We build bar equipment in small series and sell it through dealers, who also do the repairs. Their caterers and hotel bars ask for a mobile cocktail station that doses drinks by recipe, so that untrained staff can serve.

1. Volume is 100 a year, at a factory cost of no more than 3,000 euros each.
2. Fifteen ingredients come straight from 0.75 litre bottles: 80 mm diameter, 306 mm tall, neck bores 18 to 22 mm. Any bottle is changed from the operator's side without moving another.
3. 150 ml of three thin ingredients is poured within 12 s, and no flavour carries over.
4. It fills glasses up to 170 mm tall, with mouths from 50 mm.
5. Recipes are picked on our tablet: 178 x 262 x 10 mm, USB-C, 5 V 2 A.
6. It has an insulated, lidded ice well for a GN 1/2 pan 200 mm deep, a drip tray with at least 4 litres of waste capacity, and a shelf for guests.
7. It carries 650 N of stock in the cabinet, 120 N of ice and 200 N spread on the shelf. The dispensing head stands a 100 N pull.
8. It doesn't tip on a 10° slope, either empty or with only the shelf loaded.
9. It rolls through an 800 mm clear doorway and can be braked. It is at most 1.2 m long, 1.6 m high and 60 kg empty, so that two people can lift it over a step.
10. Mains is 110 to 230 V through a C14 inlet, at 75 W or less.
11. Five litres leaking inside reach neither the venue's floor nor a mains part.
12. An emergency stop, in the operator's sight and reach, halts all dosing whatever the controller does.
13. Bar staff restore a worn dosing channel without tools. Surfaces are food-safe and wiped daily.
14. Dealers replace any electrical part on site with hand tools.

## Design

**What fifteen bottles and twelve seconds demand**

Three ingredients in 12 s means 150 / 3 / 12 = 4.2 ml/s per channel. Bottles must be low for stability, so the liquid is lifted about 0.93 m from the cabinet floor to the nozzles.

| Choice | Option | At the brief's limits | Result |
|---|---|---|---|
| Dosing | Inverted bottles with valves | One row at 102 mm pitch is 1,530 mm long, over the 1.2 m limit; two rows screen off the guests | out |
| | One pump, fifteen valves | 150 ml at 5.4 ml/s takes 28 s, and flavours mix | out |
| | One peristaltic pump per bottle | three at 5.4 ml/s take 9.3 s | chosen |
| Outlet | Moving nozzle | adds an axis, and pours one ingredient at a time | out |
| | Fixed cluster | fifteen jets inside a 40 mm circle | chosen |
| Frame | Welded steel tube | 14.1 m of 30 x 1.5 tube weighs 19 kg | out |
| | Aluminium tube on bought connectors | 6.5 kg of tube, no welding fixture | chosen |

Steel would add 12 kg to a station of about 55 kg and break the 60 kg limit.

**A pump that bar staff can open**

A silicone tube, 4 mm bore and 7.2 mm outside, lies in a track of 25 mm radius. Rollers close its 3.2 mm of wall to 2.4 mm. The track covers 180° and the three rollers stand 120° apart, so one always pinches the tube and holds the liquid without a valve. Two rollers would change over with no overlap.

The bore holds 12.6 mm² x 134 mm = 1.7 ml a turn. Less what the rollers displace, I estimate 1.4 ml. At 230 rpm that gives 1.4 x 230 / 60 = 5.4 ml/s.

Lifting takes little torque: 9 kPa x 1.4 ml / 2π = 2 mN·m. Nearly all the rest goes into rolling the tube flat, which must be measured. The gear motor gives 0.12 N·m rated and 0.4 N·m peak. A 6800 bearing in the cover carries the rotor's outer end, so the gearbox doesn't take the roller load alone.

Two knurled nuts free each cover. Only the tube and its barbed joiners touch the drink in the pump.

**Fifteen jets into one glass**

The nozzles stand in three rows of five at 8 mm pitch. Their tips are 190 mm above the grate, 20 mm over the tallest glass. The block drops out from below on two knurled screws, with its lines attached. The screws' heads hang 4 mm lower than the tips and clear that glass by 16 mm.

A 100 N pull on the arm, 244 mm up, makes 24.4 N·m about the foot's front edge. The foot's studs are only 12.5 mm behind that edge and would share 1,950 N. The rear duct is therefore bolted to the leaning plate as a stay. Its rear screws have a lever of 112 mm and see 218 N, or 109 N each; even in the weakest stainless grade, A2-50, an M3 screw yields only at 210 MPa x 5.03 mm² = 1,060 N.

**Bottles that come out alone**

The bottles stand in three single files, each with an aisle beside it. A bottle rises 80 mm, moves 100 mm sideways and passes its standing neighbours with 20 mm to spare. The suction lines have slack to follow.

The middle post stands 59 mm left of centre. This puts the cover nuts of all four pump columns behind the right door.

**Frame, floor and wheels**

If one floor rail carries half the stock at mid-span, the stress is 325 N x 584 / 4 / 1,548 mm³ = 31 MPa, against a yield strength of at least 170 MPa for 6063-T6.

The floor tray has no holes. Inside it measures 930 x 580 x 14.2 mm, or 7.7 litres, and 6.2 litres remain around the bottles and the waste can.

Loads and station together weigh about 1,510 N. On uneven ground two diagonal castors can carry nearly all of that, about 755 N each, against a rating of 100 kg.

**Materials and processes at a hundred a year**

| Pieces | Material | Process | What it asks of the shape |
|---|---|---|---|
| 21 frame tubes | 6063-T6 | sawn, drilled, anodised | square ends, round holes, countersunk for the rivet nuts |
| Panels, doors, worktop, shelf, tray | 304, 0.4 to 2 mm | laser, press brake | bend radius equal to thickness; wet corners welded |
| Racks, pump box, tap plate | 5052-H32 | laser, press brake | the pump box's corners welded; 14 mm bends in the 6 mm tap plate |
| Supply case, board hatch | DC01, 1 mm | laser, press brake, powder | case corners welded |
| Pump housings, rotor halves | acetal | injection moulding | draft, one parting plane |
| Pump covers | copolyester | injection moulding | clear, so the tube can be seen |
| Rollers; nozzles | acetal; 316 | turning | one set-up |
| Nozzle block | acetal | milling | two sides |
| Cap adapters | silicone | rubber moulding | parts under the flange |
| Pan jacket | foam | die cutting | a flat cross |

Moulds are bought only for pieces needed 1,500 times a year or more. The cabinet needs none.

Castors, hinges, connectors, motors, bearings, ice pan, power supply and connectors for the leads are bought.

**Power, stop and leads**

Fifteen motors at 0.7 A and 12 V would draw 126 W, so the controller runs five at most, or 42 W. Tablet, lights and controller add 12 W. With the supply at about 85 % efficiency, the mains sees 64 W.

The stop button drops a relay that feeds every motor bridge. Tablet and controller stay on.

Mains stays in a gasketed case whose underside is 224 mm above the tray. The pump box's leads have plugs that differ in size or number of pins. Lines and tablet lead run up inside the tap.

**Building and repairing it**

1. The front and rear frames are built flat, then joined by the side and cross rails.
2. Castors, floor tray and tap bearer follow.
3. The pump box is finished on the bench and goes in from the side, before the panels are riveted on.
4. Worktop, racks, drip tray, tap, bottles and doors complete it.

The control board comes out forwards on its hatch. The power supply and its case are unscrewed from outside the back panel.

**Check against the brief**

Three changes are still to come: the rear castors must move, the floor tray needs higher walls, and the power supply must be specified for 110 V too. The model that follows doesn't have them, and its release waits for them.

| Need | Verdict |
|---|---|
| Cost | Not costed: the parts list must be priced against the 3,000 euros before release. Served by stock tube with bought connectors, tool-free sheet metal, few moulds, and timed doses without flow sensors |
| 15 bottles, changed singly | Met for room and access. The cap adapter's taper runs from 23 to 17 mm over a length of 20 mm, as one from 22 to 18 mm would find no grip in the widest neck, and grip the narrowest only at its tip. It meets a 22 mm neck 20 x 1 / 6 = 3.3 mm below its flange, and an 18 mm neck 3.3 mm above its tip; whether that holds firmly when wet is to be tested. In the narrowest neck it stands 13 mm higher than in the widest and lifts the dip tube with it, which leaves nearly 60 ml more in the bottle |
| 150 ml in 12 s | 9.3 s estimated for thin liquids, to be tested; syrups run at about a third of the speed |
| No carry-over | Met inside the separate lines and nozzles; whether a drop left hanging at a nozzle falls into the next glass is to be tested |
| Glasses | Met for height: 190 mm. A 50 mm mouth catches all the jets if the glass's foot is no wider than about 93 mm. The grate is level with the tray's rim: if it lay 1 mm lower, the rim would keep feet wider than about 65 mm forward. As it is, a foot can reach 14 mm further back, up to the tap: 65 + 2 x 14 = 93 mm. That leaves no edge against splashes |
| Tablet | Met: hook, magnets and USB-C lead for 5 V 2 A |
| Ice, waste, shelf | Met: GN 1/2 pan 200 mm deep, with lid and 10 mm of foam; 5 litre can for the 4 litres; shelf of 1,000 x 150 mm |
| Loads, 100 N pull | Floor rail, castors and the tap's rear screws hold by the sums above. The shelf, the ice pan's seat and the tap's leaning plate are still to be calculated; whole station to be tested |
| 10° slope | Estimated 18° empty, 11° with the shelf loaded; to be tested, with little margin: **missed**, as one degree is too little where guests stand. The rear castors must stand further back, on brackets, as their outer bolts already sit under the rearmost tube, and within the 65 mm that the doorway leaves; how far is to be worked out |
| Doorway, length, height | Met: 735, 1,090 and about 1,405 mm against 800, 1,200 and 1,600, castors at their widest |
| Brakes | Met, on the front pair only |
| 60 kg | About 55 kg estimated without the changes still to come, to be weighed with them |
| Mains, 75 W | Met by estimate for power: 64 W. At full voltage a starting motor would add about 17 W for a moment, which passes the limit, so the controller starts each motor at half voltage and raises it gradually: at 6 V a motor at standstill draws half its 2 A, or 6 W, less than the 8.4 W of a running one. Whether it then turns the rollers is to be tested. The inlet is a C14, but the parts list names the power supply for 230 V only, so 110 V is **missed**: one for 110 to 230 V must be specified |
| Five litres leaking | The tray holds 6.2 litres on level ground. Five litres stand 5 / 6.2 x 14.2 = 11.5 mm deep in it, so a floor that falls (14.2 - 11.5) / 465 = 0.6 % along the station already spills them: **missed** there. Its walls must be higher, for a slope that the buyer has yet to name; whether liquid that runs down the doors or panels gets past it is to be tested |
| Emergency stop | Met: it cuts all pumps and stands on the worktop left of the tray, 325 - 200 = 125 mm from the front edge and nearer to the operator than the tablet. Behind the tap it would be 485 mm away, and the tablet would hide it from an operator standing square to it. Its place costs room for glasses |
| Channel without tools | Met for the pump tube, the part that wears. For a delivery line the nozzle block comes out on two knurled screws, as plain ones would need a hex key; whether a new line can be drawn up the tap behind the old one is to be tested |
| Wiped, food-safe | Stainless worktop, shelf and doors, anodised frame, powder-coated tap plate; food-contact certificates still to be collected |
| Dealer repairs | Board and supply met. For a motor, the bottles come out and the whole pump box is unbolted and taken out through a door: to be tested, as is changing the glued tap lights |

Without level sensors, an empty bottle shows only in the recipe software's count or as air in the line.

design.py (build123d, millimetres) builds the pieces and their assembly, and ends with product, the parts list, where each made piece names the folder of its shop programs. Its other words: bodies: what moves as one, the first standing still; joins: how the copies of a body hold; joints: a tree, each at 0 in the pose drawn; stops: copies that meet at the end of a range; cables: drawn only; order: each copy with the way it comes from, and how far; show: about six seconds of the product at work; carries: the load of its use; yearly: how many are made in a year; spec: the ratings, loads, sizes and flows of such a product; drives: what moves each axis. Part 1 of 4:

FILE: design.py
"""Mobile cocktail station: a stainless bar trolley with fifteen peristaltic pumps, a tap and a tablet."""

from math import cos, radians, sin, tan

from build123d import *


RIGHT, LEFT, BACK, FRONT, UP, DOWN = (1, 0, 0), (-1, 0, 0), (0, 1, 0), (0, -1, 0), (0, 0, 1), (0, 0, -1)
ON_BASE = (Align.CENTER, Align.CENTER, Align.MIN)
HANGING = (Align.CENTER, Align.CENTER, Align.MAX)
SIDES = (-1, 1)
CORNERS = [(-1, -1), (1, -1), (1, 1), (-1, 1)]  # front left, front right, rear right, rear left

# ---------------------------------------------------------------- fasteners
CLEAR = {3: 3.4, 4: 4.5, 5: 5.5, 6: 6.6, 8: 9}  # clearance holes
PITCH = {3: 0.5, 4: 0.7, 5: 0.8, 6: 1, 8: 1.25, 12: 1.5}
RIVET_D, PLUG_RIVET_D, STRIKE_RIVET_D = 4, 4.8, 3.2
RIVET_PLAY = 0.1
RIVET_HOLE, RIVET_HEAD_HOLE = RIVET_D + RIVET_PLAY, CLEAR[RIVET_D]  # the wider one, under the head, takes up the pitch's error
RIVET_NUTS = {5: (7, 7.9, 12.5, 5.5), 6: (9, 9.9, 14.5, 6.5), 8: (11, 12, 17, 8)}  # hole, countersunk head, length, threaded length
CLINCH_HOLE = 4.2  # M3 clinch nuts and standoffs
GLAND_HOLE = 12.2
CORNER_GAP = 0.2  # between the walls of a folded box whose corners are welded shut

# ---------------------------------------------------------------- frame
WIDTH, DEPTH, TOP = 1000, 650, 930
SKIRT = 30
TOP_T = 1.2
TUBE, TUBE_R = 30, 1
TUBE_WALL = 1.5
FRAME_X, FRAME_Y = WIDTH / 2 - 3, DEPTH / 2 - 3  # outer faces
FRAME_BOTTOM, FRAME_TOP = 155, TOP - TOP_T
POST_X, POST_Y = FRAME_X - TUBE / 2, FRAME_Y - TUBE / 2  # centre lines
LOW_Z, HIGH_Z = FRAME_BOTTOM + TUBE / 2, FRAME_TOP - TUBE / 2
MID_Z = (LOW_Z + HIGH_Z) / 2
INNER_Y, FLOOR_Z = FRAME_Y - TUBE, FRAME_BOTTOM + TUBE
NODE = 34  # from a corner connector's middle to the tube's end
SPIGOT, SPIGOT_L = TUBE - 2 * TUBE_WALL + 0.06, 38
LONG_RAIL_L, SIDE_RAIL_L, POST_L = 2 * (POST_X - NODE), 2 * (POST_Y - NODE), HIGH_Z - LOW_Z - 2 * NODE
UPRIGHT_L, CROSS_RAIL_L = HIGH_Z - LOW_Z - TUBE, 2 * INNER_Y
MIDDLE_POST_X = -59
PLUG_L, PLUG_WALL, PEG_D, PEG_OFF = 30, 3, 4, 9  # tee plugs
TOP_RAILS_X = (-300, 170)

# ---------------------------------------------------------------- castors
WHEEL_D, WHEEL_W, RIM_D = 125, 32, 108
RIM_RIB = (3, 8)  # keys the tyre
CASTOR_H = FRAME_BOTTOM
CASTOR_PLATE, CASTOR_HOLES, CASTOR_T = (100, 100), (80, 80), 2.5  # the rivet nuts stand beyond the connectors' spigots
CASTOR_X, CASTOR_Y = POST_X - CASTOR_HOLES[0] / 2, POST_Y - CASTOR_HOLES[1] / 2
TRAIL, FORK_W, FORK_TOP, RACE_D, AXLE_D = 35, 46, 143, 72, 8
PEDAL_PIVOT, PEDAL_SWING = (-44, 134), 9
CASTOR_TURNS = (8, 172, 180, -25)
FLOOR_RAILS_X = [(CASTOR_X - CASTOR_HOLES[0] / 2) * k / 3 for k in (-3, -1, 1, 3)]  # the outer two take a castor bolt

# ---------------------------------------------------------------- panels and doors
PANEL_T, SHEET_T = 0.6, 0.8
PANEL_FLANGE = 24
PANEL_RIVETS, RAIL_RIVETS = (-280, 0, 280), (-120, 120)  # along posts and side rails, from their middles
BACK_PANEL = (2 * FRAME_X - 4, FRAME_TOP - FRAME_BOTTOM - 10)
FLOOR_TRAY = (2 * (FRAME_X - TUBE) - 2, CROSS_RAIL_L - 2, 15)
HINGE_X, HINGE_GAP, DOOR_GAP = FRAME_X - TUBE, 2, 3
DOOR_H, DOOR_D = UPRIGHT_L - 2 * DOOR_GAP, 21
DOOR_W = {side: HINGE_X - side * MIDDLE_POST_X - TUBE / 2 - HINGE_GAP - DOOR_GAP for side in SIDES}
PULL_W, PULL_STRIP = 27, 14  # the pull's mouth, and the lip that the fingers hook behind
PULL_HEM = 4
HINGE, HINGE_T, HINGE_HOLES, HINGE_PITCH, KNUCKLE_D, KNUCKLE_L, HINGE_PIN = 40, 5, 25, 540, 9, 14, 4
HINGE_HOLES_Z = [a * HINGE_PITCH / 2 + b * HINGE_HOLES / 2 for a in SIDES for b in SIDES]
DOOR_SWING = 180
HINGE_BACKING, HINGE_BACKING_IN = (30, 60, 1.5), 8  # inside the door; from its edge to the rivets
HINGE_SINK, HINGE_RIVET_HEAD = 11.2, 9  # across the leaves' countersinks, and the rivets' heads in them
LINER_T, LINER_LIP, LINER_Y, BOND = 0.4, 12, DOOR_D - 2, 0.1  # the doors' inner skins and their glue line
STRIKE_RIVETS, STRIKE_IN = 40, PULL_STRIP + 8  # their pitch, and their place from the door's free edge
STRIKE = (28, 56, 2)
MAGNET_D, MAGNET_H = 25, 7  # pot magnets
CATCH_OFF = TUBE / 2 + DOOR_GAP + STRIKE_IN  # from the middle post
CATCH_PLATE, CATCH_RIVETS = (2 * CATCH_OFF + 26, 56, 3), 30

# ---------------------------------------------------------------- worktop, shelf, drip tray, ice well
TOP_STUDS_Y = (-230, 140)
SHELF_D, SHELF_H, SHELF_LIP, SHELF_FLANGE, SHELF_RIVET_DOWN = 150, 200, 22, 20, 14
SHELF_END_T = 1.2
SHELF_STUDS_X, SHELF_STUD_Y, SHELF_STUD_OUT = (-360, -120, 120, 360), 188, 2
SHELF_STUDS = [(x, POST_Y + SHELF_STUD_OUT) for x in SHELF_STUDS_X] + [(s * (POST_X + SHELF_STUD_OUT), SHELF_STUD_Y) for s in SIDES]
NUT_ROOM, STUD_ROOM = 18, 7  # holes that clear the washers and the flanges of the weld studs
STUD_WASHER = (4.3, 12, 1)  # ISO 7093
TRAY_AT, TRAY_RIM, TRAY_RIM_R, TRAY_OPEN = (-68, -150), (430, 240, 2), 15, (400, 220)
WELL = (TRAY_OPEN[0] + 4, TRAY_OPEN[1] + 4, 22)  # depth
WELL_T, GRATE_T, GRATE_SUNK = 1, 1.5, 0  # the grate is level with the rim, so that a wide foot can stand on both
GRATE = (TRAY_OPEN[0] - 2, TRAY_OPEN[1] - 2, WELL[2] - WELL_T + TRAY_RIM[2] - GRATE_SUNK)
SLOT, SLOT_PITCH, SLOT_COUNT, SLOT_ROW, SLOTS_LEFT_OUT = (62, 4.5), 10.7, 36, 71, 4
FINGER_D, FINGER_X = 20, -172
DRAIN_X, DRAIN_BORE, DRAIN_D, DRAIN_BARB, DRAIN_L, DRAIN_FLANGE = 120, 9, 12, 13, 30, (22, 2)
DRAIN_AT = (TRAY_AT[0] + DRAIN_X, TRAY_AT[1])
HOSE_D, HOSE_L = 16, 500
PAN_AT, PAN_RIM, PAN_BODY, PAN_DEEP = (328, -117), (265, 325, 4), (240, 300), 200  # EN 631 size GN 1/2
PAN_R, PAN_FOOT_R, PAN_TAPER, PAN_PLAY = 30, 15, 3, 2.5
LID_PANEL, LID_SUNK, DISH_D, DISH_DEEP, STRAP_W = (228, 288), 10, 116, 16, 20
JACKET_T, HAND_HOLE = 10, 110
JACKET = (*[size + 2 * (PAN_PLAY + JACKET_T) for size in PAN_BODY], PAN_DEEP + JACKET_T)
STOP_AT, STOP_D, STOP_HOLE, STOP_TRAVEL = (-345, -200), 16, 16.2, 4  # stop button, on the worktop left of the drip tray, where the tablet can't hide it
STOP_COLLAR, STOP_HEAD, STOP_RISE, STOP_STEM, STOP_NUT_T = (20, 5), (30, 14), 27, 13, 4
STOP_BARREL, STOP_DEEP, STOP_TAG, STOP_TAG_Y = 9.5, 28, (2.8, 0.5, 6), 6.5

# ---------------------------------------------------------------- tap, measured from the worktop under its middle
TAP_X = 68
GASKET_T, GASKET_SEATED = 2, 1.6
FOOT_SPACER, DUCT_SPACER = (6.4, 12, GASKET_SEATED), (3.2, 8, GASKET_SEATED)  # they lie in the gasket and set its squeeze
PLATE_W, PLATE_T, PLATE_R, PLATE_LEAN = 100, 6, 14, 30
FOOT_W, FOOT_FRONT, FOOT_D, FOOT_BLEND = 136, -26, 25, 5
ARM_Z, ARM_FRONT = 238, -115  # the arm's underside
TAP_STUDS = [(x, FOOT_FRONT + FOOT_D / 2) for x in (-56, -20, 20, 56)]
DUCT_W, DUCT_T, DUCT_FRONT, DUCT_BACK, DUCT_FOOT_Z = 50, 1.5, 34, 94, 43
DUCT_ARM_Z, SHROUD_Z, SHROUD_FRONT, SHROUD_BACK = 215, 195, -84, -32
DUCT_TAB, DUCT_SCREW_IN, DUCT_SCREW_X = 13, 8, 12
DUCT_SCREWS = [(s * DUCT_SCREW_X, y) for y in (SHROUD_FRONT + DUCT_SCREW_IN, DUCT_BACK - DUCT_SCREW_IN) for s in SIDES]
REAR_DUCT_FRONT = 24
STAY_TAB, STAY_STUD_UP, STAY_HOLE = 24, 15, 5  # the rear duct's tab on the leaning plate
REAR_DUCT_SCREWS = [(s * DUCT_SCREW_X, y) for y in (REAR_DUCT_FRONT + DUCT_SCREW_IN, DUCT_BACK - DUCT_SCREW_IN) for s in SIDES]
WAY_W, WAY_Y, WAY_D = 42, 59, 36  # the lines' way through worktop and plate
LAMP, LAMP_COUNT, LAMP_PITCH, LAMP_Z = 10, 6, 1000 / 60, 97  # pitch of a 60 per metre LED strip; the row's middle
DIFFUSER, LED_STRIP = (16, 98, 2), (10, 98, 1.6)
COVER_H, COVER_T = 28, 1
BRACKET_W, BRACKET_H, BRACKET_TONGUE, BRACKET_SCREW_Z = 40, 9, (14, 16), 10
NOZZLE_D, NOZZLE_OUT, NOZZLE_PITCH, NOZZLE_GRID = 5, 3, 8, (5, 3)
NOZZLE_L, NOZZLE_BORE, NOZZLE_COLLAR, NOZZLE_NECK, NOZZLE_BARB = 24, 3.5, 7, 4.5, 5.3
NOZZLE_Y = -65
NOZZLES = [((i - 2) * NOZZLE_PITCH, (1 - j) * NOZZLE_PITCH) for i in range(NOZZLE_GRID[0]) for j in range(NOZZLE_GRID[1])]
BLOCK, BLOCK_R, BLOCK_BORE, BLOCK_LEAD = (46.4, 50, 8), 2, NOZZLE_D - 0.08, 0.4
BLOCK_TAIL, BLOCK_PLAY, LEDGE = (16, 4), 0.3, 15  # its thin end lies under a ledge of the duct
BLOCK_Y = SHROUD_FRONT + DUCT_T + BLOCK_PLAY + BLOCK[1] / 2
BLOCK_SEATS = [(x, NOZZLE_Y + y - BLOCK_Y) for x, y in NOZZLES]
BLOCK_SCREWS = [(s * DUCT_SCREW_X, SHROUD_BACK - 9 - BLOCK_Y) for s in SIDES]
TABLET, TABLET_R, TABLET_LEAN, TABLET_EDGE = (178, 262, 10), 7, 32, (-149, 253)  # the screen side's lower edge
SCREEN = (135, 217)
HOLDER_T, HOLDER_W, HOLDER_L, HOLDER_FOOT_BACK = 3, 90, 170, -92
HOLDER_SCREWS = [(s * 36, -107) for s in SIDES]
DISC_D, DISC_H, DISCS = 15, 3, [(s * 30, v) for v in (70, 150) for s in SIDES]  # the tablet's magnets
TABLET_PLATE_T, TABLET_PLATE_L, TABLET_HOOK, TABLET_PLAY = 1, 116, 10, 0.3
USB_C, USB_Z = (8.25, 2.4, 6.65), -4.5  # the USB Type-C shell, in the tablet's lower edge
USB_GRIP, USB_RETURN = (12, 6), (8, 3.6)  # the plug wraps round that edge, and its lead leaves behind the tablet
LEAD_D, LEAD_X, LEAD_Z = 3.4, 15, ARM_Z + PLATE_T + 17
GROMMET_BORE, GROMMET_HOLE, GROMMET_D, GROMMET_FLANGE, GROMMET_SLOT = 5, 8, 12, 1.8, 4
AERIAL_AT, AERIAL_HOLE = (-10, -66), 6.5  # on the top cover, behind the tablet
BEARER_T, BEARER_Y, BEARER_LIP, BEARER_END, BEARER_RIVETS_Y = 2, (-32, 106), 25, 25, (0, 74)

# ---------------------------------------------------------------- pumps, measured from the pump box's face
BOX_T = 1.5  # the box's wall lies between motor and housing
MOTOR_D, MOTOR_GEARS, MOTOR_CAN_D, MOTOR_CAN_L, MOTOR_OFF, MOTOR_RING = 37, 22, 34.5, 30.8, 7, 31
SHAFT_D, SHAFT_FLAT, SHAFT_L, SHAFT_FLAT_L, BOSS_D, BOSS_H = 6, 5.5, 21, 12, 12, 6
MOTOR_TAG_X, MOTOR_TAG_L, MOTOR_HOLE, MOTOR_SCREW_SEAT = 11, 6, BOSS_D + 0.6, 1.8
MOTOR_THREADS = [(MOTOR_RING / 2 * cos(radians(a)), MOTOR_RING / 2 * sin(radians(a)) - MOTOR_OFF) for a in range(30, 390, 60)]
MOTOR_SCREWS = MOTOR_THREADS[::3]
LINE_D, LINE_BORE, PUMP_TUBE_D = 6, 4, 7.2  # silicone: the lines, and the thick-walled tube in the pump
TRACK_R, PUMP_WALL, PUMP_H, PUMP_CHIN, PUMP_DRAFT = 25, 2.5, 26, 30, 0.6
MOUTH, MOUTH_TAPER, MOUTH_DEEP = 0.7, 13, 3.2  # the rim's flare leads the tube in and centres the cover
PUMP_EARS, EAR_D = [(0, 31), (0, -33.5)], 7.5
PUMP_COVER_T, COVER_LIP, COVER_PLAY = 2, 3.8, 0.05
PINCH = 2.4  # between roller and track: a quarter under the tube's two walls, and a tenth under them with all play and the thinnest tube
ROLLER_D, ROLLER_L, ROLLER_BORE, ROLLER_EDGE, PIN_D, PIN_L = 16, 10.6, 3.1, 1, 3, 14
ROLLER_R = TRACK_R - PINCH - ROLLER_D / 2
ROLLERS = [(ROLLER_R * cos(radians(a)), ROLLER_R * sin(radians(a))) for a in (90, 210, 330)]
ROTOR_D, ROTOR_H, ROTOR_T, HUB_D, ROTOR_PRESS = 37, 16, 2.5, 11, 0.08
JOURNAL_L, SHOULDER, FLAT_REACH = 3.7, (12, 0.4), 1  # how far journal, shoulder and the bore's flat stand out of the rotor's face
ROTOR_Z, ROTOR_PLAY = SHAFT_L - SHAFT_FLAT_L - BOX_T + FLAT_REACH, 0.4  # it is shut in between the end of the flat and the cover
BEARING, BEARING_RINGS, BEARING_PLAY = (10, 19, 5), (12.9, 13.4), 0.04  # 6800: tight on the rotor, sliding in the cover
BEARING_Z = ROTOR_Z + ROTOR_H + SHOULDER[1]
WEEP_D, WEEP_Y = 4, -22  # a burst tube drains here, away from the motor
LINE_Z, LINE_R = ROTOR_Z + ROTOR_H / 2, TRACK_R - PUMP_TUBE_D / 2
JOINER_D, JOINER_BARB, JOINER_L, PORT_PAD = 4.4, 5.2, 13, (6.4, 15, 0.8)  # the pad's width, height and rise at the rim
COLLAR_Y, COLLAR_T, LINE_CLIP_W = -PUMP_CHIN - 0.5, 2, 4

# ---------------------------------------------------------------- pump box, measured from its face
BOX, BOX_FLANGE, BOX_Z, LID_T = (310, 540, 90), 30, 590, 1
BOX_BOLTS = [(a * (BOX[0] + BOX_FLANGE) / 2, b * 150) for a, b in CORNERS]
UPRIGHTS_X = [TAP_X + s * (BOX[0] + BOX_FLANGE) / 2 for s in SIDES]
PUMP_PITCH, PUMP_TOP_ROW, PUMP_ROWS = (70, 110), 228, (4, 4, 4, 3)
PUMP_GRID = [(column, row) for column in range(max(PUMP_ROWS)) for row, count in enumerate(PUMP_ROWS) if column < count]
PUMPS = [((1.5 - column) * PUMP_PITCH[0], PUMP_TOP_ROW - row * PUMP_PITCH[1]) for column, row in PUMP_GRID]
BOX_LID_LIP, BOX_LID_SCREWS_X, BOX_LID_SCREW_IN = 18, (-100, 100), 10
BOARD, BOARD_R, BOARD_Y, STANDOFF_L = (260, 84, 1.6), 3, -205, 10
HATCH_OPEN, HATCH_RIM = (BOARD[0] + 6, BOARD[1] + 6), 12  # the board comes out on its hatch, toward the doors
HATCH_SCREWS = [(k * (HATCH_OPEN[0] + HATCH_RIM) / 6, s * (HATCH_OPEN[1] + HATCH_RIM) / 2) for k in (-3, -1, 1, 3) for s in SIDES]
FOAM_T, SEAL_STANDOFF_L = 4, 4  # short standoffs set the foam's squeeze
HATCH_SEATED = SEAL_STANDOFF_L - BOX_T
BOARD_HOLE, BOARD_HOLES = 3.2, [(x, s * 36) for x in (-123, -41, 41, 123) for s in SIDES]
MOTOR_PLUGS = [(82 * group + 14 * k, 35) for group in (1, 0, -1) for k in (2, 1, 0, -1, -2)]
TABLET_PLUG, LAMP_PLUG, STOP_PLUG, POWER_PLUG, RADIO_AT = (122, 16), (122, -14), (-90, -33), (-118, -20), (35, -26)
TABLET_WAYS, STOP_WAYS = 4, 3  # so that neither goes into a two-way header
SMALL_PLUG, LARGE_PLUG = (7.4, 5.8, 10, 2.5, 1), (7.9, 8.5, 16, 3.96, 1.7)  # two-way JST XH and VH, mated: length, width, height, pitch, hole
WALL_Z = 45  # what stands in the side walls
SOCKETS = {"Power": (-1, -245, 20), "Stop": (-1, 70, 12), "Tablet": (1, 70, 12), "Lamp": (1, 38, 12), "Aerial": (1, 102, 6.35)}  # wall, height, thread
SOCKET_D = {name: d for name, (_, _, d) in SOCKETS.items()}
SOCKET_SIZES = {20: (13, 24, 2.5, 13.5, 17, 23), 12: (9.5, 15, 2, 10, 9.6, 14), 6.35: (10, 9.2, 2, 6, 4.6, 8)}  # GX20, GX12 and SMA: front, flange, its thickness, back, bore, nut
CABLE_PLUG_SIZES = {20: (23.5, 21, 45), 12: (15, 13, 34), 6.35: (9, 5, 20)}  # ring, body, length
SOCKET_FLOOR, SOCKET_NUT_T, RING_Z = 1, 2, 3.5
BOX_VENT, BOX_VENTS = (40, 4), [(x, s * 235 + k * 10) for x in (-100, -50, 0, 50, 100) for s in SIDES for k in (-1, 0, 1)]

# ---------------------------------------------------------------- supply, measured on the inside of the back panel
SUPPLY_AT = (360, 540)
CASE, CASE_T, CASE_FLANGE = (120, 260, 56), 1, 18
CASE_SEATED = SEAL_STANDOFF_L - CASE_T
CASE_SCREWS = [(s * (CASE[0] / 2 + 10), k * 100) for s in SIDES for k in (-1, 0, 1)] + [(0, s * (CASE[1] / 2 + 10)) for s in SIDES]
CASE_GLAND = (40, 30)  # in the bottom wall
PSU, PSU_Y, PSU_HOLES, PSU_STEP, PSU_PITCH = (129, 97, 30), 50, (105, 77), 17, 9.5
INLET_Y, INLET_CUT, INLET_SCREWS_X = -92, (27.5, 47.5), (-20, 20)  # IEC 60320 C14
SUPPLY_PLATE = (112, 250, 1.5)
EARTH_AT, CASE_EARTH_AT = (40, -62), (-15, -45)  # on the back panel, and on the case
TERMINAL_T, TERMINAL_L, EARTH_WASHER = 0.75, 17, (4.3, 8, 0.8)

# ---------------------------------------------------------------- stock
RACK_T, RACK_H, RACK_FOOT, RACK_LIP, RACK_SLOT, RACK_STUD_OUT = 1.5, 70, 24, 20, (8, 6), 13
RACKS_X, RACK_SPAN, RACK_W = (FLOOR_RAILS_X[0], -150, FLOOR_RAILS_X[-1]), 522, 116  # single files, each with an aisle beside it
AISLES, AISLE_OFF = (1, -1, -1), 100  # the side to which a rack's bottles come out, and how far
BOTTLE_D, BOTTLE_H, NECK_BORE, BOTTLE_HOLE, BOTTLE_PITCH = 80, 306, 21.5, 94, 102  # the holes take litre bottles too
BOTTLES_Y = [(k - 2) * BOTTLE_PITCH for k in range(5)]
CAN, CAN_NECK_OFF = (190, 145, 215), 58
CAN_AT, CAN_SPAN, CAN_HOLDER_W = (DRAIN_AT[0], DRAIN_AT[1] + CAN_NECK_OFF), 220, 172
ADAPTER_PLUG, ADAPTER_FLANGE, ADAPTER_SPOUT, ADAPTER_ROOM = (23, 17, 20), (28, 3), (9, 12), 13.5
ADAPTER_UP = 3.3  # how far its flange stands above the neck that is drawn
DIP_D, DIP_WALL, DIP_L, DIP_Z = 5, 0.5, 325, 10
VENT_D, VENT_OFF = 1.5, 5.8


# ================================================================ features that many pieces share
def at(origin, z=UP, x=None):
    """A place: its origin, the way its z points and, if it matters, its x."""
    return Plane(origin, x_dir=x or (BACK if z in (LEFT, RIGHT) else RIGHT), z_dir=z).location


def block(x0, x1, y0, y1, z0, z1, mode=Mode.ADD):
    with Locations(((x0 + x1) / 2, (y0 + y1) / 2, (z0 + z1) / 2)):
        Box(abs(x1 - x0), abs(y1 - y0), abs(z1 - z0), mode=mode)


def holes(points, d, way=UP, depth=20):
    """Round holes along way, that reach depth to both sides of their points."""
    with Locations(*[at(p, way) for p in points]):
        Cylinder(d / 2, 2 * depth, mode=Mode.SUBTRACT)


def window(point, size, r, plane=Plane.XY, depth=20):
    with BuildSketch(plane) as opening:
        with Locations(point):
            RectangleRounded(*size, r)
    extrude(opening.sketch, amount=depth, both=True, mode=Mode.SUBTRACT)


def slots(points, size, turn=0, depth=3):
    with BuildSketch() as openings:
        with Locations(*points):
            SlotOverall(*size, rotation=turn)
    extrude(openings.sketch, amount=depth, both=True, mode=Mode.SUBTRACT)


def slab(size, r, centre=(0, 0), z=0):
    """A flat plate with round corners, standing on z."""
    with BuildSketch(Plane.XY.offset(z)) as outline:
        with Locations(centre):
            RectangleRounded(size[0], size[1], r)
    extrude(outline.sketch, amount=size[2])


def turned(profile, mode=Mode.ADD):
    """A round body about z, from its (radius, z) corners."""
    with BuildSketch(Plane.XZ) as half:
        Polygon(*profile, align=None)
    revolve(half.sketch, axis=Axis.Z, mode=mode)


def bent_line(points, radii):
    """Straights through the points, with a tangent arc at each corner."""
    start = points[0]
    for before, corner, after, radius in zip(points, points[1:], points[2:], radii):
        coming, going = (corner - before).normalized(), (after - corner).normalized()
        setback = radius * tan(radians(coming.get_angle(going)) / 2)
        Line(start, corner - coming * setback)
        start = corner + going * setback
        TangentArc(corner - coming * setback, start, tangent=coming)
    Line(start, points[-1])


def bent_sheet(along, start, end, corners, t, r=None):
    """Sheet t thick, bent at inside radius r (t if left out), from start to end along an axis.
    One of its faces runs through corners, given on the other two axes, with the metal to its left."""
    r = r or t
    face = [Vector(*c) for c in corners]
    ways = [(b - a).normalized() for a, b in zip(face, face[1:])]
    lefts = [Vector(-w.Y, w.X) for w in ways]
    mitres = [lefts[0], *((a + b) / (1 + a.dot(b)) for a, b in zip(lefts, lefts[1:])), lefts[-1]]
    other = [p + m * t for p, m in zip(face, mitres)]
    outside = [a.cross(b).Z > 0 for a, b in zip(ways, ways[1:])]
    plane, way = {"X": (Plane.YZ.offset(start), RIGHT), "Y": (Plane.XZ.offset(-start), BACK), "Z": (Plane.XY.offset(start), UP)}[along]
    with BuildSketch(plane) as section:
        with BuildLine():
            bent_line(face, [r + t * out for out in outside])
            bent_line(other, [r + t * (not out) for out in outside])
            Line(face[0], other[0])
            Line(face[-1], other[-1])
        make_face()
    extrude(section.sketch, amount=end - start, dir=way)


def channel(half, height, foot=0, t=0):
    """Corners of a U on z = 0 whose legs rise to height, or hang if that is negative; with feet it is a hat."""
    end = height - t * (1 if height > 0 else -1) if foot else height
    leg = [(half, 0), (half, end)] + ([(half + foot, end)] if foot else [])
    corners = [(-u, v) for u, v in reversed(leg)] + leg
    return corners if height > 0 else corners[::-1]


def folded_box(size, t, closed=(), foot=0, ends=None, end_foot=0):
    """A web on z = 0 with four walls. foot, end_foot: flanges outward on the walls at +-x and at +-y; ends: another height for those at +-y.
    closed: the corners into which the walls reach, to be welded and blended."""
    x, y, height, bend = size[0] / 2, size[1] / 2, size[2], 2 * t
    bent_sheet("Y", bend - y, y - bend, channel(x, height, foot, t), t)
    bent_sheet("X", bend - x, x - bend, channel(y, ends or height, end_foot, t), t)
    root = bend if height > 0 else -bend
    for a, b in closed:
        block(a * (x - bend), a * x, b * y, b * (y - t), root, height - (root if end_foot else 0))
        block(a * x, a * (x - t), b * (y - bend), b * (y - t - CORNER_GAP), root, height - (root if foot else 0))


def hexagon(flats, z, height, mode=Mode.ADD):
    with BuildSketch(Plane.XY.offset(z)) as outline:
        RegularPolygon(flats / 2, 6, major_radius=False)
    extrude(outline.sketch, amount=height, mode=mode)


# ================================================================ standard fasteners
def shank(d, length):
    tip = 0.6 * PITCH[d]
    return [(d / 2, tip - length), (d / 2 - tip, -length), (0, -length)]


def make_cap_screw(d, length):  # ISO 4762
    head, key = {3: (5.5, 2.5), 6: (10, 5)}[d]
    with BuildPart() as screw:
        turned([(0, d), (head / 2 - d / 10, d), (head / 2, 0.9 * d), (head / 2, 0), (d / 2, 0), *shank(d, length)])
        hexagon(key, 0.45 * d, d, Mode.SUBTRACT)
    return screw.part


def make_button_screw(length, d=3):  # ISO 7380
    with BuildPart() as screw:
        turned([(0, 1.65), (1.3, 1.65), (2.6, 0.7), (2.85, 0.25), (2.85, 0), (d / 2, 0), *shank(d, length)])
        hexagon(2, 0.6, d, Mode.SUBTRACT)
    return screw.part


def make_countersunk_screw(d, length):  # ISO 10642
    with BuildPart() as screw:
        turned([(0, 0), (1.12 * d, 0), (d / 2, -0.62 * d), *shank(d, length)])
        hexagon({3: 2, 5: 3}[d], -0.4 * d, d, Mode.SUBTRACT)
    return screw.part


def make_castor_bolt():  # ISO 4017 M8 x 20
    with BuildPart() as bolt:
        turned([(0, 0), (4, 0), *shank(8, 20)])
        hexagon(13, 0, 5.3)
    return bolt.part


FLANGE_NUTS = {4: (7, 4.6, 10, 0.8), 6: (10, 6, 14.2, 1.1)}  # flats, height, flange, its thickness


def make_flange_nut(d):  # DIN 6923
    flats, height, flange, edge = FLANGE_NUTS[d]
    with BuildPart() as nut:
        turned([(0, 0), (flange / 2, 0), (flange / 2, edge), (flats / 2 - 0.2, 2 * edge), (0, 2 * edge)])
        hexagon(flats, 0, height)
        Hole(d / 2)
    return nut.part


def make_nut(d, flats, height):
    with BuildPart() as nut:
        hexagon(flats, 0, height)
        Hole(d / 2)
    return nut.part


def make_lock_nut(d):  # ISO 10511
    flats, metal, height = {3: (5.5, 2.4, 4), 4: (7, 3.2, 5)}[d]
    with BuildPart() as nut:
        hexagon(flats, 0, metal)
        turned([(0, metal), (0.47 * flats, metal), (0.4 * flats, height), (0, height)])
        Hole(d / 2)
    return nut.part


def make_knurled_nut(d):  # DIN 466
    collar, height = {3: (3.9, 6.9), 4: (5.2, 9.2)}[d]
    with BuildPart() as nut:
        turned([(d / 2, 0), (d, 0), (d, collar), (2 * d, collar), (2 * d, height), (d / 2, height)])
    return nut.part


def make_thumb_screw(length):  # M3, with a knurled head
    with BuildPart() as screw:
        turned([(0, 6.9), (6, 6.9), (6, 3.9), (3, 3.9), (3, 0), (1.5, 0), *shank(3, length)])
    return screw.part


def make_ring(bore, d, height):  # washers, standoffs, discs, lengths of hose
    with BuildPart() as ring:
        Cylinder(d / 2, height, align=ON_BASE)
        if bore:
            Hole(bore / 2)
    return ring.part


def make_clinch_nut():
    with BuildPart() as nut:
        turned([(1.5, -0.9), (CLINCH_HOLE / 2, -0.9), (CLINCH_HOLE / 2, 0), (3.15, 0), (3.15, 1.5), (1.5, 1.5)])
    return nut.part


def make_stud(d, length, welded=True):  # ISO 13918 PT, or a flush clinch stud
    flange = [(0, 0), (d / 2 + 0.75, 0), (d / 2 + 0.75, 1), (d / 2, 1)] if welded else [(0, 0), (d / 2, 0)]
    with BuildPart() as stud:
        turned([*flange, *[(r, -z) for r, z in shank(d, length)]])
    return stud.part


def make_blind_rivet(d, grip, countersunk=False):
    """As set, with the broken mandrel in it."""
    pit = [(0, -0.2 * d), (0.27 * d, -0.2 * d)]
    head = [(0.27 * d, 0), (HINGE_RIVET_HEAD / 2, 0), (d / 2, (d - HINGE_RIVET_HEAD) / 2)] if countersunk else [(0.27 * d, 0.32 * d), (0.7 * d, 0.26 * d), (d, 0.1 * d), (d, 0), (d / 2, 0)]
    with BuildPart() as rivet:
        turned([*pit, *head, (d / 2, -grip), (0.66 * d, -grip), (0.72 * d, -grip - 0.4 * d), (0.5 * d, -grip - d), (0, -grip - d)])
    return rivet.part


def make_rivet_nut(d):  # as sold: setting folds a collar behind the wall
    hole, head, length, threaded = RIVET_NUTS[d]
    end, neck = -length, d / 2 + 0.15
    with BuildPart() as nut:
        turned([(neck, 0), (head / 2, 0), (hole / 2, (hole - head) / 2), (hole / 2, end + 0.4), (hole / 2 - 0.4, end), (d / 2, end), (d / 2, end + threaded), (neck, end + threaded)])
    return nut.part


def make_gland():
    with BuildPart() as gland:
        turned([(0, -8), (6, -8), (6, 5.5), (8.3, 5.5), (8.3, 17), (6, 22), (0, 22)])
        hexagon(15, 0, 3.5)
        Hole(3.25)
    return gland.part


def make_grommet():
    bore, groove, rim, inside = GROMMET_BORE / 2, GROMMET_HOLE / 2, GROMMET_D / 2, -COVER_T - GROMMET_FLANGE
    with BuildPart() as grommet:
        turned([(bore, GROMMET_FLANGE), (rim, GROMMET_FLANGE), (rim, 0), (groove, 0), (groove, -COVER_T), (rim, -COVER_T), (rim, inside), (bore, inside)])
    return grommet.part


def make_cable_tie():
    with BuildPart() as tie:
        Cylinder(LEAD_D / 2 + 1, 2.5)
        block(-2.5, 2.5, LEAD_D / 2, LEAD_D / 2 + 3.6, -2.35, 2.35)
        Hole(LEAD_D / 2)
    return tie.part


# ================================================================ frame
# Each tube lies along its own x. A hole: place along the tube, the wall that it pierces, diameter, how far off the wall's middle, and its countersink.
def plug_seats(places, wall):
    return [hole for x in places for hole in ((x, wall, PLUG_RIVET_D + RIVET_PLAY, 0, 0), (x + PEG_OFF, wall, PEG_D + 0.1, 0, 0))]


def row(places, wall, d, aside=0, sink=0):
    return [(x, wall, d, aside, sink) for x in places]


def nut_seats(places, wall, d, aside=0):
    hole, head = RIVET_NUTS[d][:2]
    return row(places, wall, hole, aside, head)


CASTOR_NUTS_X = nut_seats((FLOOR_RAILS_X[0], FLOOR_RAILS_X[-1]), DOWN, 8)
CASTOR_NUTS_Y = nut_seats([s * (POST_Y - CASTOR_HOLES[1]) for s in SIDES], DOWN, 8)
TUBES = {  # length and holes
    "front_sill": (LONG_RAIL_L, plug_seats(FLOOR_RAILS_X, BACK) + plug_seats([MIDDLE_POST_X], UP) + CASTOR_NUTS_X),
    "rear_sill": (LONG_RAIL_L, plug_seats(FLOOR_RAILS_X, FRONT) + plug_seats(UPRIGHTS_X, UP) + CASTOR_NUTS_X),
    "front_head_rail": (LONG_RAIL_L, plug_seats(TOP_RAILS_X, BACK) + plug_seats([MIDDLE_POST_X], DOWN)),
    "rear_head_rail": (LONG_RAIL_L, plug_seats(TOP_RAILS_X, FRONT) + plug_seats(UPRIGHTS_X, DOWN) + row(SHELF_STUDS_X, UP, NUT_ROOM)),
    "side_sill": (SIDE_RAIL_L, CASTOR_NUTS_Y + row(RAIL_RIVETS, UP, RIVET_HOLE)),
    "side_head_rail": (SIDE_RAIL_L, row((-SHELF_STUD_Y, SHELF_STUD_Y), UP, NUT_ROOM) + row(RAIL_RIVETS, DOWN, RIVET_HOLE)),
    "front_post": (POST_L, row(PANEL_RIVETS, BACK, RIVET_HOLE) + nut_seats(HINGE_HOLES_Z, FRONT, 5, (HINGE_HOLES - TUBE) / 2)),
    "rear_post": (POST_L, row(PANEL_RIVETS, BACK, RIVET_HOLE) + row(PANEL_RIVETS, FRONT, RIVET_HOLE)),
    "middle_post": (UPRIGHT_L, row([s * CATCH_RIVETS / 2 for s in SIDES], BACK, RIVET_HOLE)),
    "rear_upright": (UPRIGHT_L, row(PANEL_RIVETS, BACK, RIVET_HOLE) + nut_seats([BOX_Z - MID_Z + v for _, v in BOX_BOLTS[1:3]], FRONT, 6)),
    "floor_rail": (CROSS_RAIL_L, CASTOR_NUTS_Y),
    "top_cross_rail": (CROSS_RAIL_L, row(TOP_STUDS_Y, UP, STUD_ROOM) + row(TOP_STUDS_Y, DOWN, NUT_ROOM) + row(BEARER_RIVETS_Y, BACK, RIVET_HOLE) + row(BEARER_RIVETS_Y, FRONT, RIVET_HOLE)),
}


def hole_mouth(x, wall, aside):
    return Vector(x, 0, aside) + Vector(wall) * TUBE / 2


def frame_tube(length, drilled):
    with BuildPart() as tube:
        with BuildSketch(Plane.YZ):
            RectangleRounded(TUBE, TUBE, TUBE_R)
            Rectangle(TUBE - 2 * TUBE_WALL, TUBE - 2 * TUBE_WALL, mode=Mode.SUBTRACT)
        extrude(amount=length / 2, both=True)
        for x, wall, d, aside, sink in drilled:
            holes([hole_mouth(x, wall, aside)], d, wall, 2 * TUBE_WALL)
            if sink:
                with Locations(at(hole_mouth(x, wall, aside), wall)):
                    CounterSinkHole(d / 2, sink / 2, TUBE_WALL, 90)
    return tube.part


def make_front_sill():
    return frame_tube(*TUBES["front_sill"])


def make_rear_sill():
    return frame_tube(*TUBES["rear_sill"])


def make_front_head_rail():
    return frame_tube(*TUBES["front_head_rail"])


def make_rear_head_rail():
    return frame_tube(*TUBES["rear_head_rail"])


def make_side_sill():
    return frame_tube(*TUBES["side_sill"])


def make_side_head_rail():
    return frame_tube(*TUBES["side_head_rail"])


def make_front_post():
    return frame_tube(*TUBES["front_post"])


def make_rear_post():
    return frame_tube(*TUBES["rear_post"])


def make_middle_post():
    return frame_tube(*TUBES["middle_post"])


def make_rear_upright():
    return frame_tube(*TUBES["rear_upright"])


def make_floor_rail():
    return frame_tube(*TUBES["floor_rail"])


def make_top_cross_rail():
    return frame_tube(*TUBES["top_cross_rail"])


def make_corner_connector(threaded):
    """Three-way connector for 30 x 1.5 square tube, with cored spigots; the lower ones have an M8 bush."""
    with BuildPart() as connector:
        for way, across in ((RIGHT, BACK), (BACK, RIGHT), (UP, RIGHT)):
            arm = Plane((0, 0, 0), x_dir=across, z_dir=way)
            with BuildSketch(arm.offset(-TUBE / 2)):
                Rectangle(TUBE, TUBE)
            extrude(amount=TUBE / 2 + NODE)
            with BuildSketch(arm.offset(NODE)):
                Rectangle(SPIGOT, SPIGOT)
                chamfer(vertices(), 1.5)
            extrude(amount=SPIGOT_L - 2)
            with BuildSketch(arm.offset(NODE + SPIGOT_L - 2)):
                Rectangle(SPIGOT, SPIGOT)
                chamfer(vertices(), 1.5)
            extrude(amount=2, taper=20)
            with Locations(*[arm.location * Pos(0, 0, NODE + k * SPIGOT_L / 4) for k in (1, 3)]):
                Box(19, TUBE, 13, mode=Mode.SUBTRACT)
        if threaded:
            holes([(0, 0, -TUBE / 2)], 8, UP, 22)
    return connector.part


def make_tee_plug():
    """It is riveted to a rail's side, clocked by its peg, and takes the end of another tube."""
    with BuildPart() as plug:
        Box(SPIGOT, SPIGOT, PLUG_L, align=ON_BASE)
        chamfer(edges().filter_by(Axis.Z), 1.5)
        chamfer(faces().sort_by(Axis.Z)[-1].edges(), 0.8)
        room = SPIGOT / 2 - PLUG_WALL
        block(-room, room, -room, room, PLUG_WALL, PLUG_L, Mode.SUBTRACT)
        with Locations((PEG_OFF, 0, 0)):
            Cylinder(PEG_D / 2, TUBE_WALL, align=HANGING)
        Hole((PLUG_RIVET_D + RIVET_PLAY) / 2)
    return plug.part


# ================================================================ castors: the swivel axis is z, the floor z = 0, the wheel trails at -x
AXLE = at((-TRAIL, 0, WHEEL_D / 2), BACK)
PEDAL_PIN = at((PEDAL_PIVOT[0], 0, PEDAL_PIVOT[1]), BACK)
CASTOR_BOLTS = [(a * CASTOR_HOLES[0] / 2, b * CASTOR_HOLES[1] / 2) for a, b in CORNERS]


def make_castor_plate():
    under, crown = CASTOR_H - CASTOR_T, FORK_TOP - CASTOR_T - 0.1
    with BuildPart() as plate:
        slab((*CASTOR_PLATE, CASTOR_T), 8, z=under)
        holes([(x, y, under) for x, y in CASTOR_BOLTS], CLEAR[8])
        turned([(0, under), (31, under), (31, under - 3), (28, FORK_TOP + 3.1), (6, FORK_TOP + 3.1), (6, crown), (14, crown), (14, crown - 3), (0, crown - 3)])  # ball races and king pin
    return plate.part


def make_castor_fork(braked):
    inside, axle_z = FORK_W / 2 - CASTOR_T, WHEEL_D / 2
    nose = [(-47, 108), (-53, 116), (-91, 127), (-92, 136), (-40, FORK_TOP)] if braked else [(-27, FORK_TOP)]
    with BuildPart() as fork:
        block(-100, 10, -FORK_W / 2, FORK_W / 2, 0, FORK_TOP)
        turned([(0, 85), (16, 85), (RACE_D / 2, FORK_TOP - 5), (RACE_D / 2, FORK_TOP), (0, FORK_TOP)])  # the pressed head runs out into the legs
        with BuildSketch(Plane.XZ):
            Polygon((-TRAIL - 12, axle_z), (-TRAIL + 9, axle_z - 7.9), (RACE_D / 2 + 1, FORK_TOP - 9), (RACE_D / 2 + 1, FORK_TOP), *nose[::-1], align=None)
            with Locations((-TRAIL, axle_z)):
                Circle(12)
        extrude(amount=RACE_D, both=True, mode=Mode.INTERSECT)
        block(-100, 18, -inside, inside, 0, FORK_TOP - CASTOR_T, Mode.SUBTRACT)
        block(-100, -38, -inside, inside, 0, FORK_TOP, Mode.SUBTRACT)
        with Locations(AXLE):
            Cylinder(WHEEL_D / 2 + 5, 2 * inside, mode=Mode.SUBTRACT)
        turned([(0, FORK_TOP), (RACE_D / 2 - 2, FORK_TOP), (RACE_D / 2 - 5, FORK_TOP + 3), (0, FORK_TOP + 3)])
        holes([(0, 0, FORK_TOP)], 12.2, UP, 4)
        with Locations(AXLE):
            Cylinder(AXLE_D / 2, FORK_W + 12)
        with Locations(AXLE * Pos(0, 0, FORK_W / 2)):
            Cylinder(AXLE_D / 2, 11, align=ON_BASE)
        for s, height in ((-1, 6), (1, 8)):  # the axle's head and nut
            with BuildSketch(Plane(AXLE).offset(s * FORK_W / 2)):
                RegularPolygon(6.5, 6, major_radius=False)
            extrude(amount=s * height)
        if braked:
            with Locations(PEDAL_PIN):
                Cylinder(2.5, FORK_W + 0.8)
    return fork.part


def make_castor_wheel():
    """Polypropylene centre with its thread guards."""
    hub, side = FORK_W / 2 - CASTOR_T - 0.2, WHEEL_W / 2
    half = [(AXLE_D / 2 + 0.1, hub), (11, hub), (14, side + 1.5), (45, side), (45, side - 3), (47, side - 3), (47, side), (RIM_D / 2, side - 0.5),
            (RIM_D / 2, RIM_RIB[1] / 2), (RIM_D / 2 + RIM_RIB[0], RIM_RIB[1] / 2)]
    with BuildPart() as wheel:
        turned(half + [(r, -z) for r, z in reversed(half)])
    return wheel.part


def make_castor_tyre():
    with BuildPart() as tyre:
        Cylinder(WHEEL_D / 2, WHEEL_W - 1)
        fillet(edges().filter_by(GeomType.CIRCLE), 7.5)
        Hole(RIM_D / 2)
        Cylinder(RIM_D / 2 + RIM_RIB[0], RIM_RIB[1], mode=Mode.SUBTRACT)
    return tyre.part


def make_castor_pedal():  # the cam, shoe and swivel lock that it works are left out
    """The lower tread sets the brake, the upper one frees it."""
    x, z = PEDAL_PIVOT
    half = FORK_W / 2 - CASTOR_T - 0.3
    with BuildPart() as pedal:
        bent_sheet("Y", -7, 7, [(x - 47, z - 22), (x - 36, z - 5), (x, z - 2)], 2)
        with Locations(Location((x - 50, 0, z - 26), (0, -50, 0))):
            Box(20, 26, 4)
        bent_sheet("Y", -half, half, [(x - 49, z + 6), (x - 8, z + 6), (x, z + 1)], 2)
        with Locations(PEDAL_PIN):
            Cylinder(4.5, 2 * half)
        block(x - 49, x - 47, -8, 8, z + 6, z + 16)
        block(x - 41, x - 27, -8, 8, z + 4, z + 12, Mode.SUBTRACT)
        with Locations(PEDAL_PIN):
            Cylinder(2.6, FORK_W, mode=Mode.SUBTRACT)
    return pedal.part


# ================================================================ panels and doors
SUPPLY_HOLES = [(a * PSU_HOLES[1] / 2, PSU_Y + b * PSU_HOLES[0] / 2) for a, b in CORNERS]
INLET_SCREWS = [(x, INLET_Y) for x in INLET_SCREWS_X]
BACK_RIVETS = [(x, v) for x in (-POST_X, *UPRIGHTS_X, POST_X) for v in PANEL_RIVETS]


def make_side_panel():
    """Riveted to both posts and both rails, it keeps them on their connectors."""
    with BuildPart() as panel:
        folded_box((CROSS_RAIL_L, UPRIGHT_L, PANEL_FLANGE), PANEL_T)
        holes([(s * INNER_Y, v, TUBE / 2) for s in SIDES for v in PANEL_RIVETS], RIVET_HEAD_HOLE, RIGHT)
        holes([(u, s * UPRIGHT_L / 2, TUBE / 2) for s in SIDES for u in RAIL_RIVETS], RIVET_HEAD_HOLE, BACK)
    return panel.part


def make_back_panel():
    u, v = SUPPLY_AT[0], SUPPLY_AT[1] - MID_Z
    with BuildPart() as panel:
        slab((*BACK_PANEL, PANEL_T), 2, z=-PANEL_T)
        holes(BACK_RIVETS, RIVET_HEAD_HOLE)
        holes([(u + x, v + y) for x, y in CASE_SCREWS + SUPPLY_HOLES + INLET_SCREWS], CLEAR[3])
        window((u, v + INLET_Y), INLET_CUT, 2)
    return panel.part


def make_floor_tray():
    """It has no hole: it is bonded to the floor rails, and the racks stand on studs that are welded to it."""
    with BuildPart() as tray:
        folded_box(FLOOR_TRAY, SHEET_T, closed=CORNERS)
    return tray.part


def door(width):
    """x runs from the hinged edge to the free one, y into the cabinet."""
    recess, edge, floor, bend = width - PULL_STRIP - PULL_W, width - SHEET_T, DOOR_D - SHEET_T, 2 * SHEET_T
    curl, half = width - PULL_STRIP + bend, DOOR_H / 2 - bend
    with BuildPart() as leaf:
        bent_sheet("Z", -half, half, [(0, DOOR_D), (0, 0), (recess, 0), (recess, floor), (edge, floor), (edge, SHEET_T), (curl, SHEET_T)], SHEET_T)
        with BuildSketch():  # the lip's hem
            with Locations((curl, bend)):
                Circle(bend)
                Circle(SHEET_T, mode=Mode.SUBTRACT)
                Rectangle(2 * bend, 2 * bend, align=(Align.MIN, Align.CENTER), mode=Mode.SUBTRACT)
            with Locations((curl, bend + SHEET_T)):
                Rectangle(PULL_HEM, SHEET_T, align=Align.MIN)
        extrude(amount=half, both=True)
        bent_sheet("X", bend, recess - bend, [(floor, DOOR_H / 2), (0, DOOR_H / 2), (0, -DOOR_H / 2), (floor, -DOOR_H / 2)], SHEET_T)
        holes([(HINGE_HOLES / 2 - HINGE_GAP, 0, z) for z in HINGE_HOLES_Z], PLUG_RIVET_D + RIVET_PLAY, BACK, 3)
        holes([(width - STRIKE_IN, DOOR_D, s * STRIKE_RIVETS / 2) for s in SIDES], STRIKE_RIVET_D + RIVET_PLAY, BACK, 3)
    return leaf.part


def make_left_door():
    return door(DOOR_W[-1])


def make_right_door():
    return door(DOOR_W[1])


def door_liner(width):
    """A shallow pan, bonded into the door's flanges: it closes the door to a box that doesn't twist."""
    room = 2 * (SHEET_T + BOND)
    with BuildPart() as liner:
        folded_box((width - PULL_STRIP - PULL_W - room, DOOR_H - room, -LINER_LIP), LINER_T)
    return liner.part


def make_left_liner():
    return door_liner(DOOR_W[-1])


def make_right_liner():
    return door_liner(DOOR_W[1])

def make_hinge_backing():
    with BuildPart() as backing:
        slab(HINGE_BACKING, 3, (HINGE_BACKING[0] / 2 - HINGE_BACKING_IN, 0))
        holes([(0, s * HINGE_HOLES / 2) for s in SIDES], PLUG_RIVET_D + RIVET_PLAY)
    return backing.part


def make_hinge_leaf(side):
    """The pin is z. side -1: the leaf on the post, with two knuckles and the pin; 1: the leaf on the door."""
    spans = [(-KNUCKLE_L / 2 + 0.1, KNUCKLE_L / 2 - 0.1)] if side > 0 else [(-HINGE / 2, -KNUCKLE_L / 2), (KNUCKLE_L / 2, HINGE / 2)]
    seats = [at((side * HINGE_HOLES / 2, 0, s * HINGE_HOLES / 2), FRONT) for s in SIDES]
    with BuildPart() as leaf:
        block(side * (KNUCKLE_D / 2 + 0.3), side * HINGE / 2, 0, HINGE_T, -HINGE / 2, HINGE / 2)
        fillet(edges().filter_by(Axis.Y).group_by(Axis.X)[0 if side < 0 else -1], 3)
        for low, high in spans:
            block(side * 1, side * KNUCKLE_D, 0, HINGE_T, low, high)
            with Locations((0, 0, low)):
                Cylinder(KNUCKLE_D / 2, high - low, align=ON_BASE)
        if side < 0:
            Cylinder(HINGE_PIN / 2, HINGE)
        else:
            Hole(HINGE_PIN / 2 + 0.1)
        with Locations(*seats):
            CounterSinkHole(CLEAR[5] / 2, HINGE_SINK / 2, counter_sink_angle=90)
    return leaf.part


def make_strike():
    with BuildPart() as strike:
        slab(STRIKE, 3)
        holes([(0, s * STRIKE_RIVETS / 2) for s in SIDES], STRIKE_RIVET_D + RIVET_PLAY)
    return strike.part


def make_catch_plate():
    with BuildPart() as plate:
        slab(CATCH_PLATE, 6)
        holes([(0, s * CATCH_RIVETS / 2) for s in SIDES], RIVET_HOLE)
        holes([(s * CATCH_OFF, 0) for s in SIDES], CLEAR[4])
    return plate.part


def make_pot_magnet():
    with BuildPart() as magnet:
        turned([(0, MAGNET_H), (MAGNET_D / 2, MAGNET_H), (MAGNET_D / 2, 0.5), (MAGNET_D / 2 - 0.5, 0), (2, 0), *shank(4, 8)])
    return magnet.part


# ================================================================ worktop, shelf, drip tray, ice well
def tap_holes(way_more):
    """What the tap needs in the sheets under it."""
    holes([(TAP_X + x, y) for x, y in TAP_STUDS], CLEAR[6])
    holes([(TAP_X + x, y) for x, y in REAR_DUCT_SCREWS], CLEAR[3])
    window((TAP_X, WAY_Y), (WAY_W + way_more, WAY_D + way_more), 4)


def make_worktop():
    with BuildPart() as top:
        folded_box((WIDTH, DEPTH, -SKIRT), TOP_T, closed=CORNERS)
        window(TRAY_AT, (WELL[0] + 2, WELL[1] + 2), 2)
        window(PAN_AT, [size + 2 * PAN_PLAY for size in PAN_BODY], PAN_R + PAN_PLAY)
        holes(SHELF_STUDS, STUD_ROOM)
        holes([STOP_AT], STOP_HOLE)
        tap_holes(2)
    return top.part


def make_tap_bearer():
    (left, right), (front, back), bend = (TOP_RAILS_X[0] + TUBE / 2, TOP_RAILS_X[1] - TUBE / 2), BEARER_Y, 2 * BEARER_T
    with BuildPart() as bearer:
        bent_sheet("X", left + bend, right - bend, [(back, -BEARER_LIP), (back, 0), (front, 0), (front, -BEARER_LIP)], BEARER_T)
        bent_sheet("Y", front + bend, back - bend, [(right, -BEARER_END), (right, 0), (left, 0), (left, -BEARER_END)], BEARER_T)
        holes([(x, y, -TUBE / 2) for x in (left, right) for y in BEARER_RIVETS_Y], RIVET_HEAD_HOLE, RIGHT, 3)
        tap_holes(4)
    return bearer.part


SHELF_RIVET_X, SHELF_RIVET_Z = (WIDTH - SHELF_FLANGE) / 2, SHELF_H - SHELF_RIVET_DOWN


def make_shelf():
    """Back wall, top and lip in one; y = 0 is its back."""
    foot, lip, relief = WIDTH / 2 - SHELF_FLANGE - 1, SHELF_H - SHELF_LIP, 3 * SHEET_T
    with BuildPart() as shelf:
        bent_sheet("X", -WIDTH / 2, WIDTH / 2, [(-SHELF_FLANGE, 0), (0, 0), (0, SHELF_H), (-SHELF_D, SHELF_H), (-SHELF_D, lip), (SHELF_FLANGE - SHELF_D, lip)], SHEET_T)
        for s in SIDES:  # the foot and the lip's return stop short of the ends
            block(s * foot, s * WIDTH, 1, -SHELF_D, -1, relief, Mode.SUBTRACT)
            block(s * foot, s * WIDTH, -SHELF_D / 2, -SHELF_D - 1, lip - 1, lip + relief, Mode.SUBTRACT)
            block(s * (foot + 1), s * WIDTH / 2, -SHELF_D, SHEET_T - SHELF_D, lip, lip + relief)
        holes([(s * SHELF_RIVET_X, y, SHELF_RIVET_Z) for s in SIDES for y in (0, -SHELF_D)], RIVET_HEAD_HOLE, BACK, 3)
    return shelf.part


SHELF_END = (SHELF_D - 2 * SHEET_T, SHELF_H - SHEET_T, SHELF_FLANGE)


def make_shelf_end():
    """Its two lower corners are welded, so that the walls hold the foot where its stud pulls."""
    with BuildPart() as end:
        folded_box(SHELF_END, SHELF_END_T, closed=CORNERS[:2])
        holes([(s * SHELF_END[0] / 2, SHELF_RIVET_Z - SHELF_END[1] / 2, SHELF_FLANGE / 2) for s in SIDES], RIVET_HOLE, RIGHT, 3)
    return end.part


def make_tray_rim():
    with BuildPart() as rim:
        slab(TRAY_RIM, TRAY_RIM_R)
        window((0, 0), TRAY_OPEN, 1)
    return rim.part


def make_tray_well():
    with BuildPart() as well:
        folded_box(WELL, WELL_T, closed=CORNERS)
        holes([(DRAIN_X, 0)], DRAIN_BORE)
    return well.part


DRAIN_PROFILE = [  # radius and z, from the hose's end up to the flange
    (DRAIN_D / 2 - 0.5, -DRAIN_L), (DRAIN_BARB / 2, 6 - DRAIN_L), (DRAIN_BARB / 2, 7 - DRAIN_L), (DRAIN_D / 2, 10 - DRAIN_L),
    (DRAIN_D / 2, -DRAIN_FLANGE[1]), (DRAIN_FLANGE[0] / 2, -DRAIN_FLANGE[1]), (DRAIN_FLANGE[0] / 2, 0)]


def make_drain():
    with BuildPart() as drain:
        turned([(DRAIN_BORE / 2, -DRAIN_L), *DRAIN_PROFILE, (DRAIN_BORE / 2, 0)])
    return drain.part


def make_hose_clip():
    with BuildPart() as clip:
        turned([(HOSE_D / 2 - 0.2, 0), (HOSE_D / 2 + 0.5, 0), (HOSE_D / 2 + 0.5, 7), (HOSE_D / 2 - 0.2, 7)])
        block(HOSE_D / 2, HOSE_D / 2 + 4, -3, 3, 0, 7)
    return clip.part


def make_grate():
    columns = [(k - (SLOT_COUNT - 1) / 2) * SLOT_PITCH for k in range(SLOT_COUNT)]
    with BuildPart() as grate:
        bent_sheet("X", -GRATE[0] / 2, GRATE[0] / 2, channel(GRATE[1] / 2, -GRATE[2]), GRATE_T)
        slots([(x, s * SLOT_ROW) for s in SIDES for x in columns] + [(x, 0) for x in columns[SLOTS_LEFT_OUT:]], SLOT, 90)
        holes([(FINGER_X, 0)], FINGER_D)
        for s in SIDES:  # the legs stand on their ends and middle, so that spills run under them
            block(s * 25, s * (GRATE[0] / 2 - 40), -GRATE[1], GRATE[1], -GRATE[2], 5 - GRATE[2], Mode.SUBTRACT)
    return grate.part


def tapered(size, r, z, depth, taper, foot_r):
    """A drawn hollow's shape: it hangs from z."""
    with BuildPart() as body:
        with BuildSketch(Plane.XY.offset(z)):
            RectangleRounded(*size, r)
        extrude(amount=-depth, taper=taper)
        fillet(faces().sort_by(Axis.Z)[0].edges(), foot_r)
    return body.part


def turned_down_rim():
    """The flat rim of a gastronorm pan or lid, with its edge turned down to z = 0."""
    with BuildPart() as rim:
        slab(PAN_RIM, 8)
        fillet(faces().sort_by(Axis.Z)[-1].edges(), 1.6)
        with BuildSketch():
            RectangleRounded(PAN_RIM[0] - 5, PAN_RIM[1] - 5, 5.5)
        extrude(amount=PAN_RIM[2] - SHEET_T, mode=Mode.SUBTRACT)
    return rim.part


def make_ice_pan():
    with BuildPart() as pan:
        add(turned_down_rim())
        add(tapered(PAN_BODY, PAN_R, PAN_RIM[2], PAN_DEEP, PAN_TAPER, PAN_FOOT_R))
        add(tapered([s - 2 * SHEET_T for s in PAN_BODY], PAN_R - SHEET_T, PAN_RIM[2], PAN_DEEP - SHEET_T, PAN_TAPER, PAN_FOOT_R - SHEET_T), mode=Mode.SUBTRACT)
    return pan.part


def make_ice_lid():
    panel = PAN_RIM[2] - LID_SUNK + SHEET_T  # top of the sunken panel
    dish = lambda r, z: [(0, panel), (r, panel), (r - 6, z + 9), (r - 14, z + 2.5), (r - 24, z), (0, z)]
    with BuildPart() as lid:
        add(turned_down_rim())
        add(tapered(LID_PANEL, 35, PAN_RIM[2], LID_SUNK, 25, 5))
        add(tapered([s - 2 for s in LID_PANEL], 34, PAN_RIM[2], LID_SUNK - SHEET_T, 25, 5 - SHEET_T), mode=Mode.SUBTRACT)
        turned(dish(DISH_D / 2 + 1, panel - DISH_DEEP - SHEET_T))
        turned(dish(DISH_D / 2, panel - DISH_DEEP), Mode.SUBTRACT)
        bent_sheet("X", -STRAP_W / 2, STRAP_W / 2, [(-DISH_D / 2 - 3, panel - 0.5), (-DISH_D / 3, panel + 3), (DISH_D / 3, panel + 3), (DISH_D / 2 + 3, panel - 0.5)], 1.5, 30)
    return lid.part
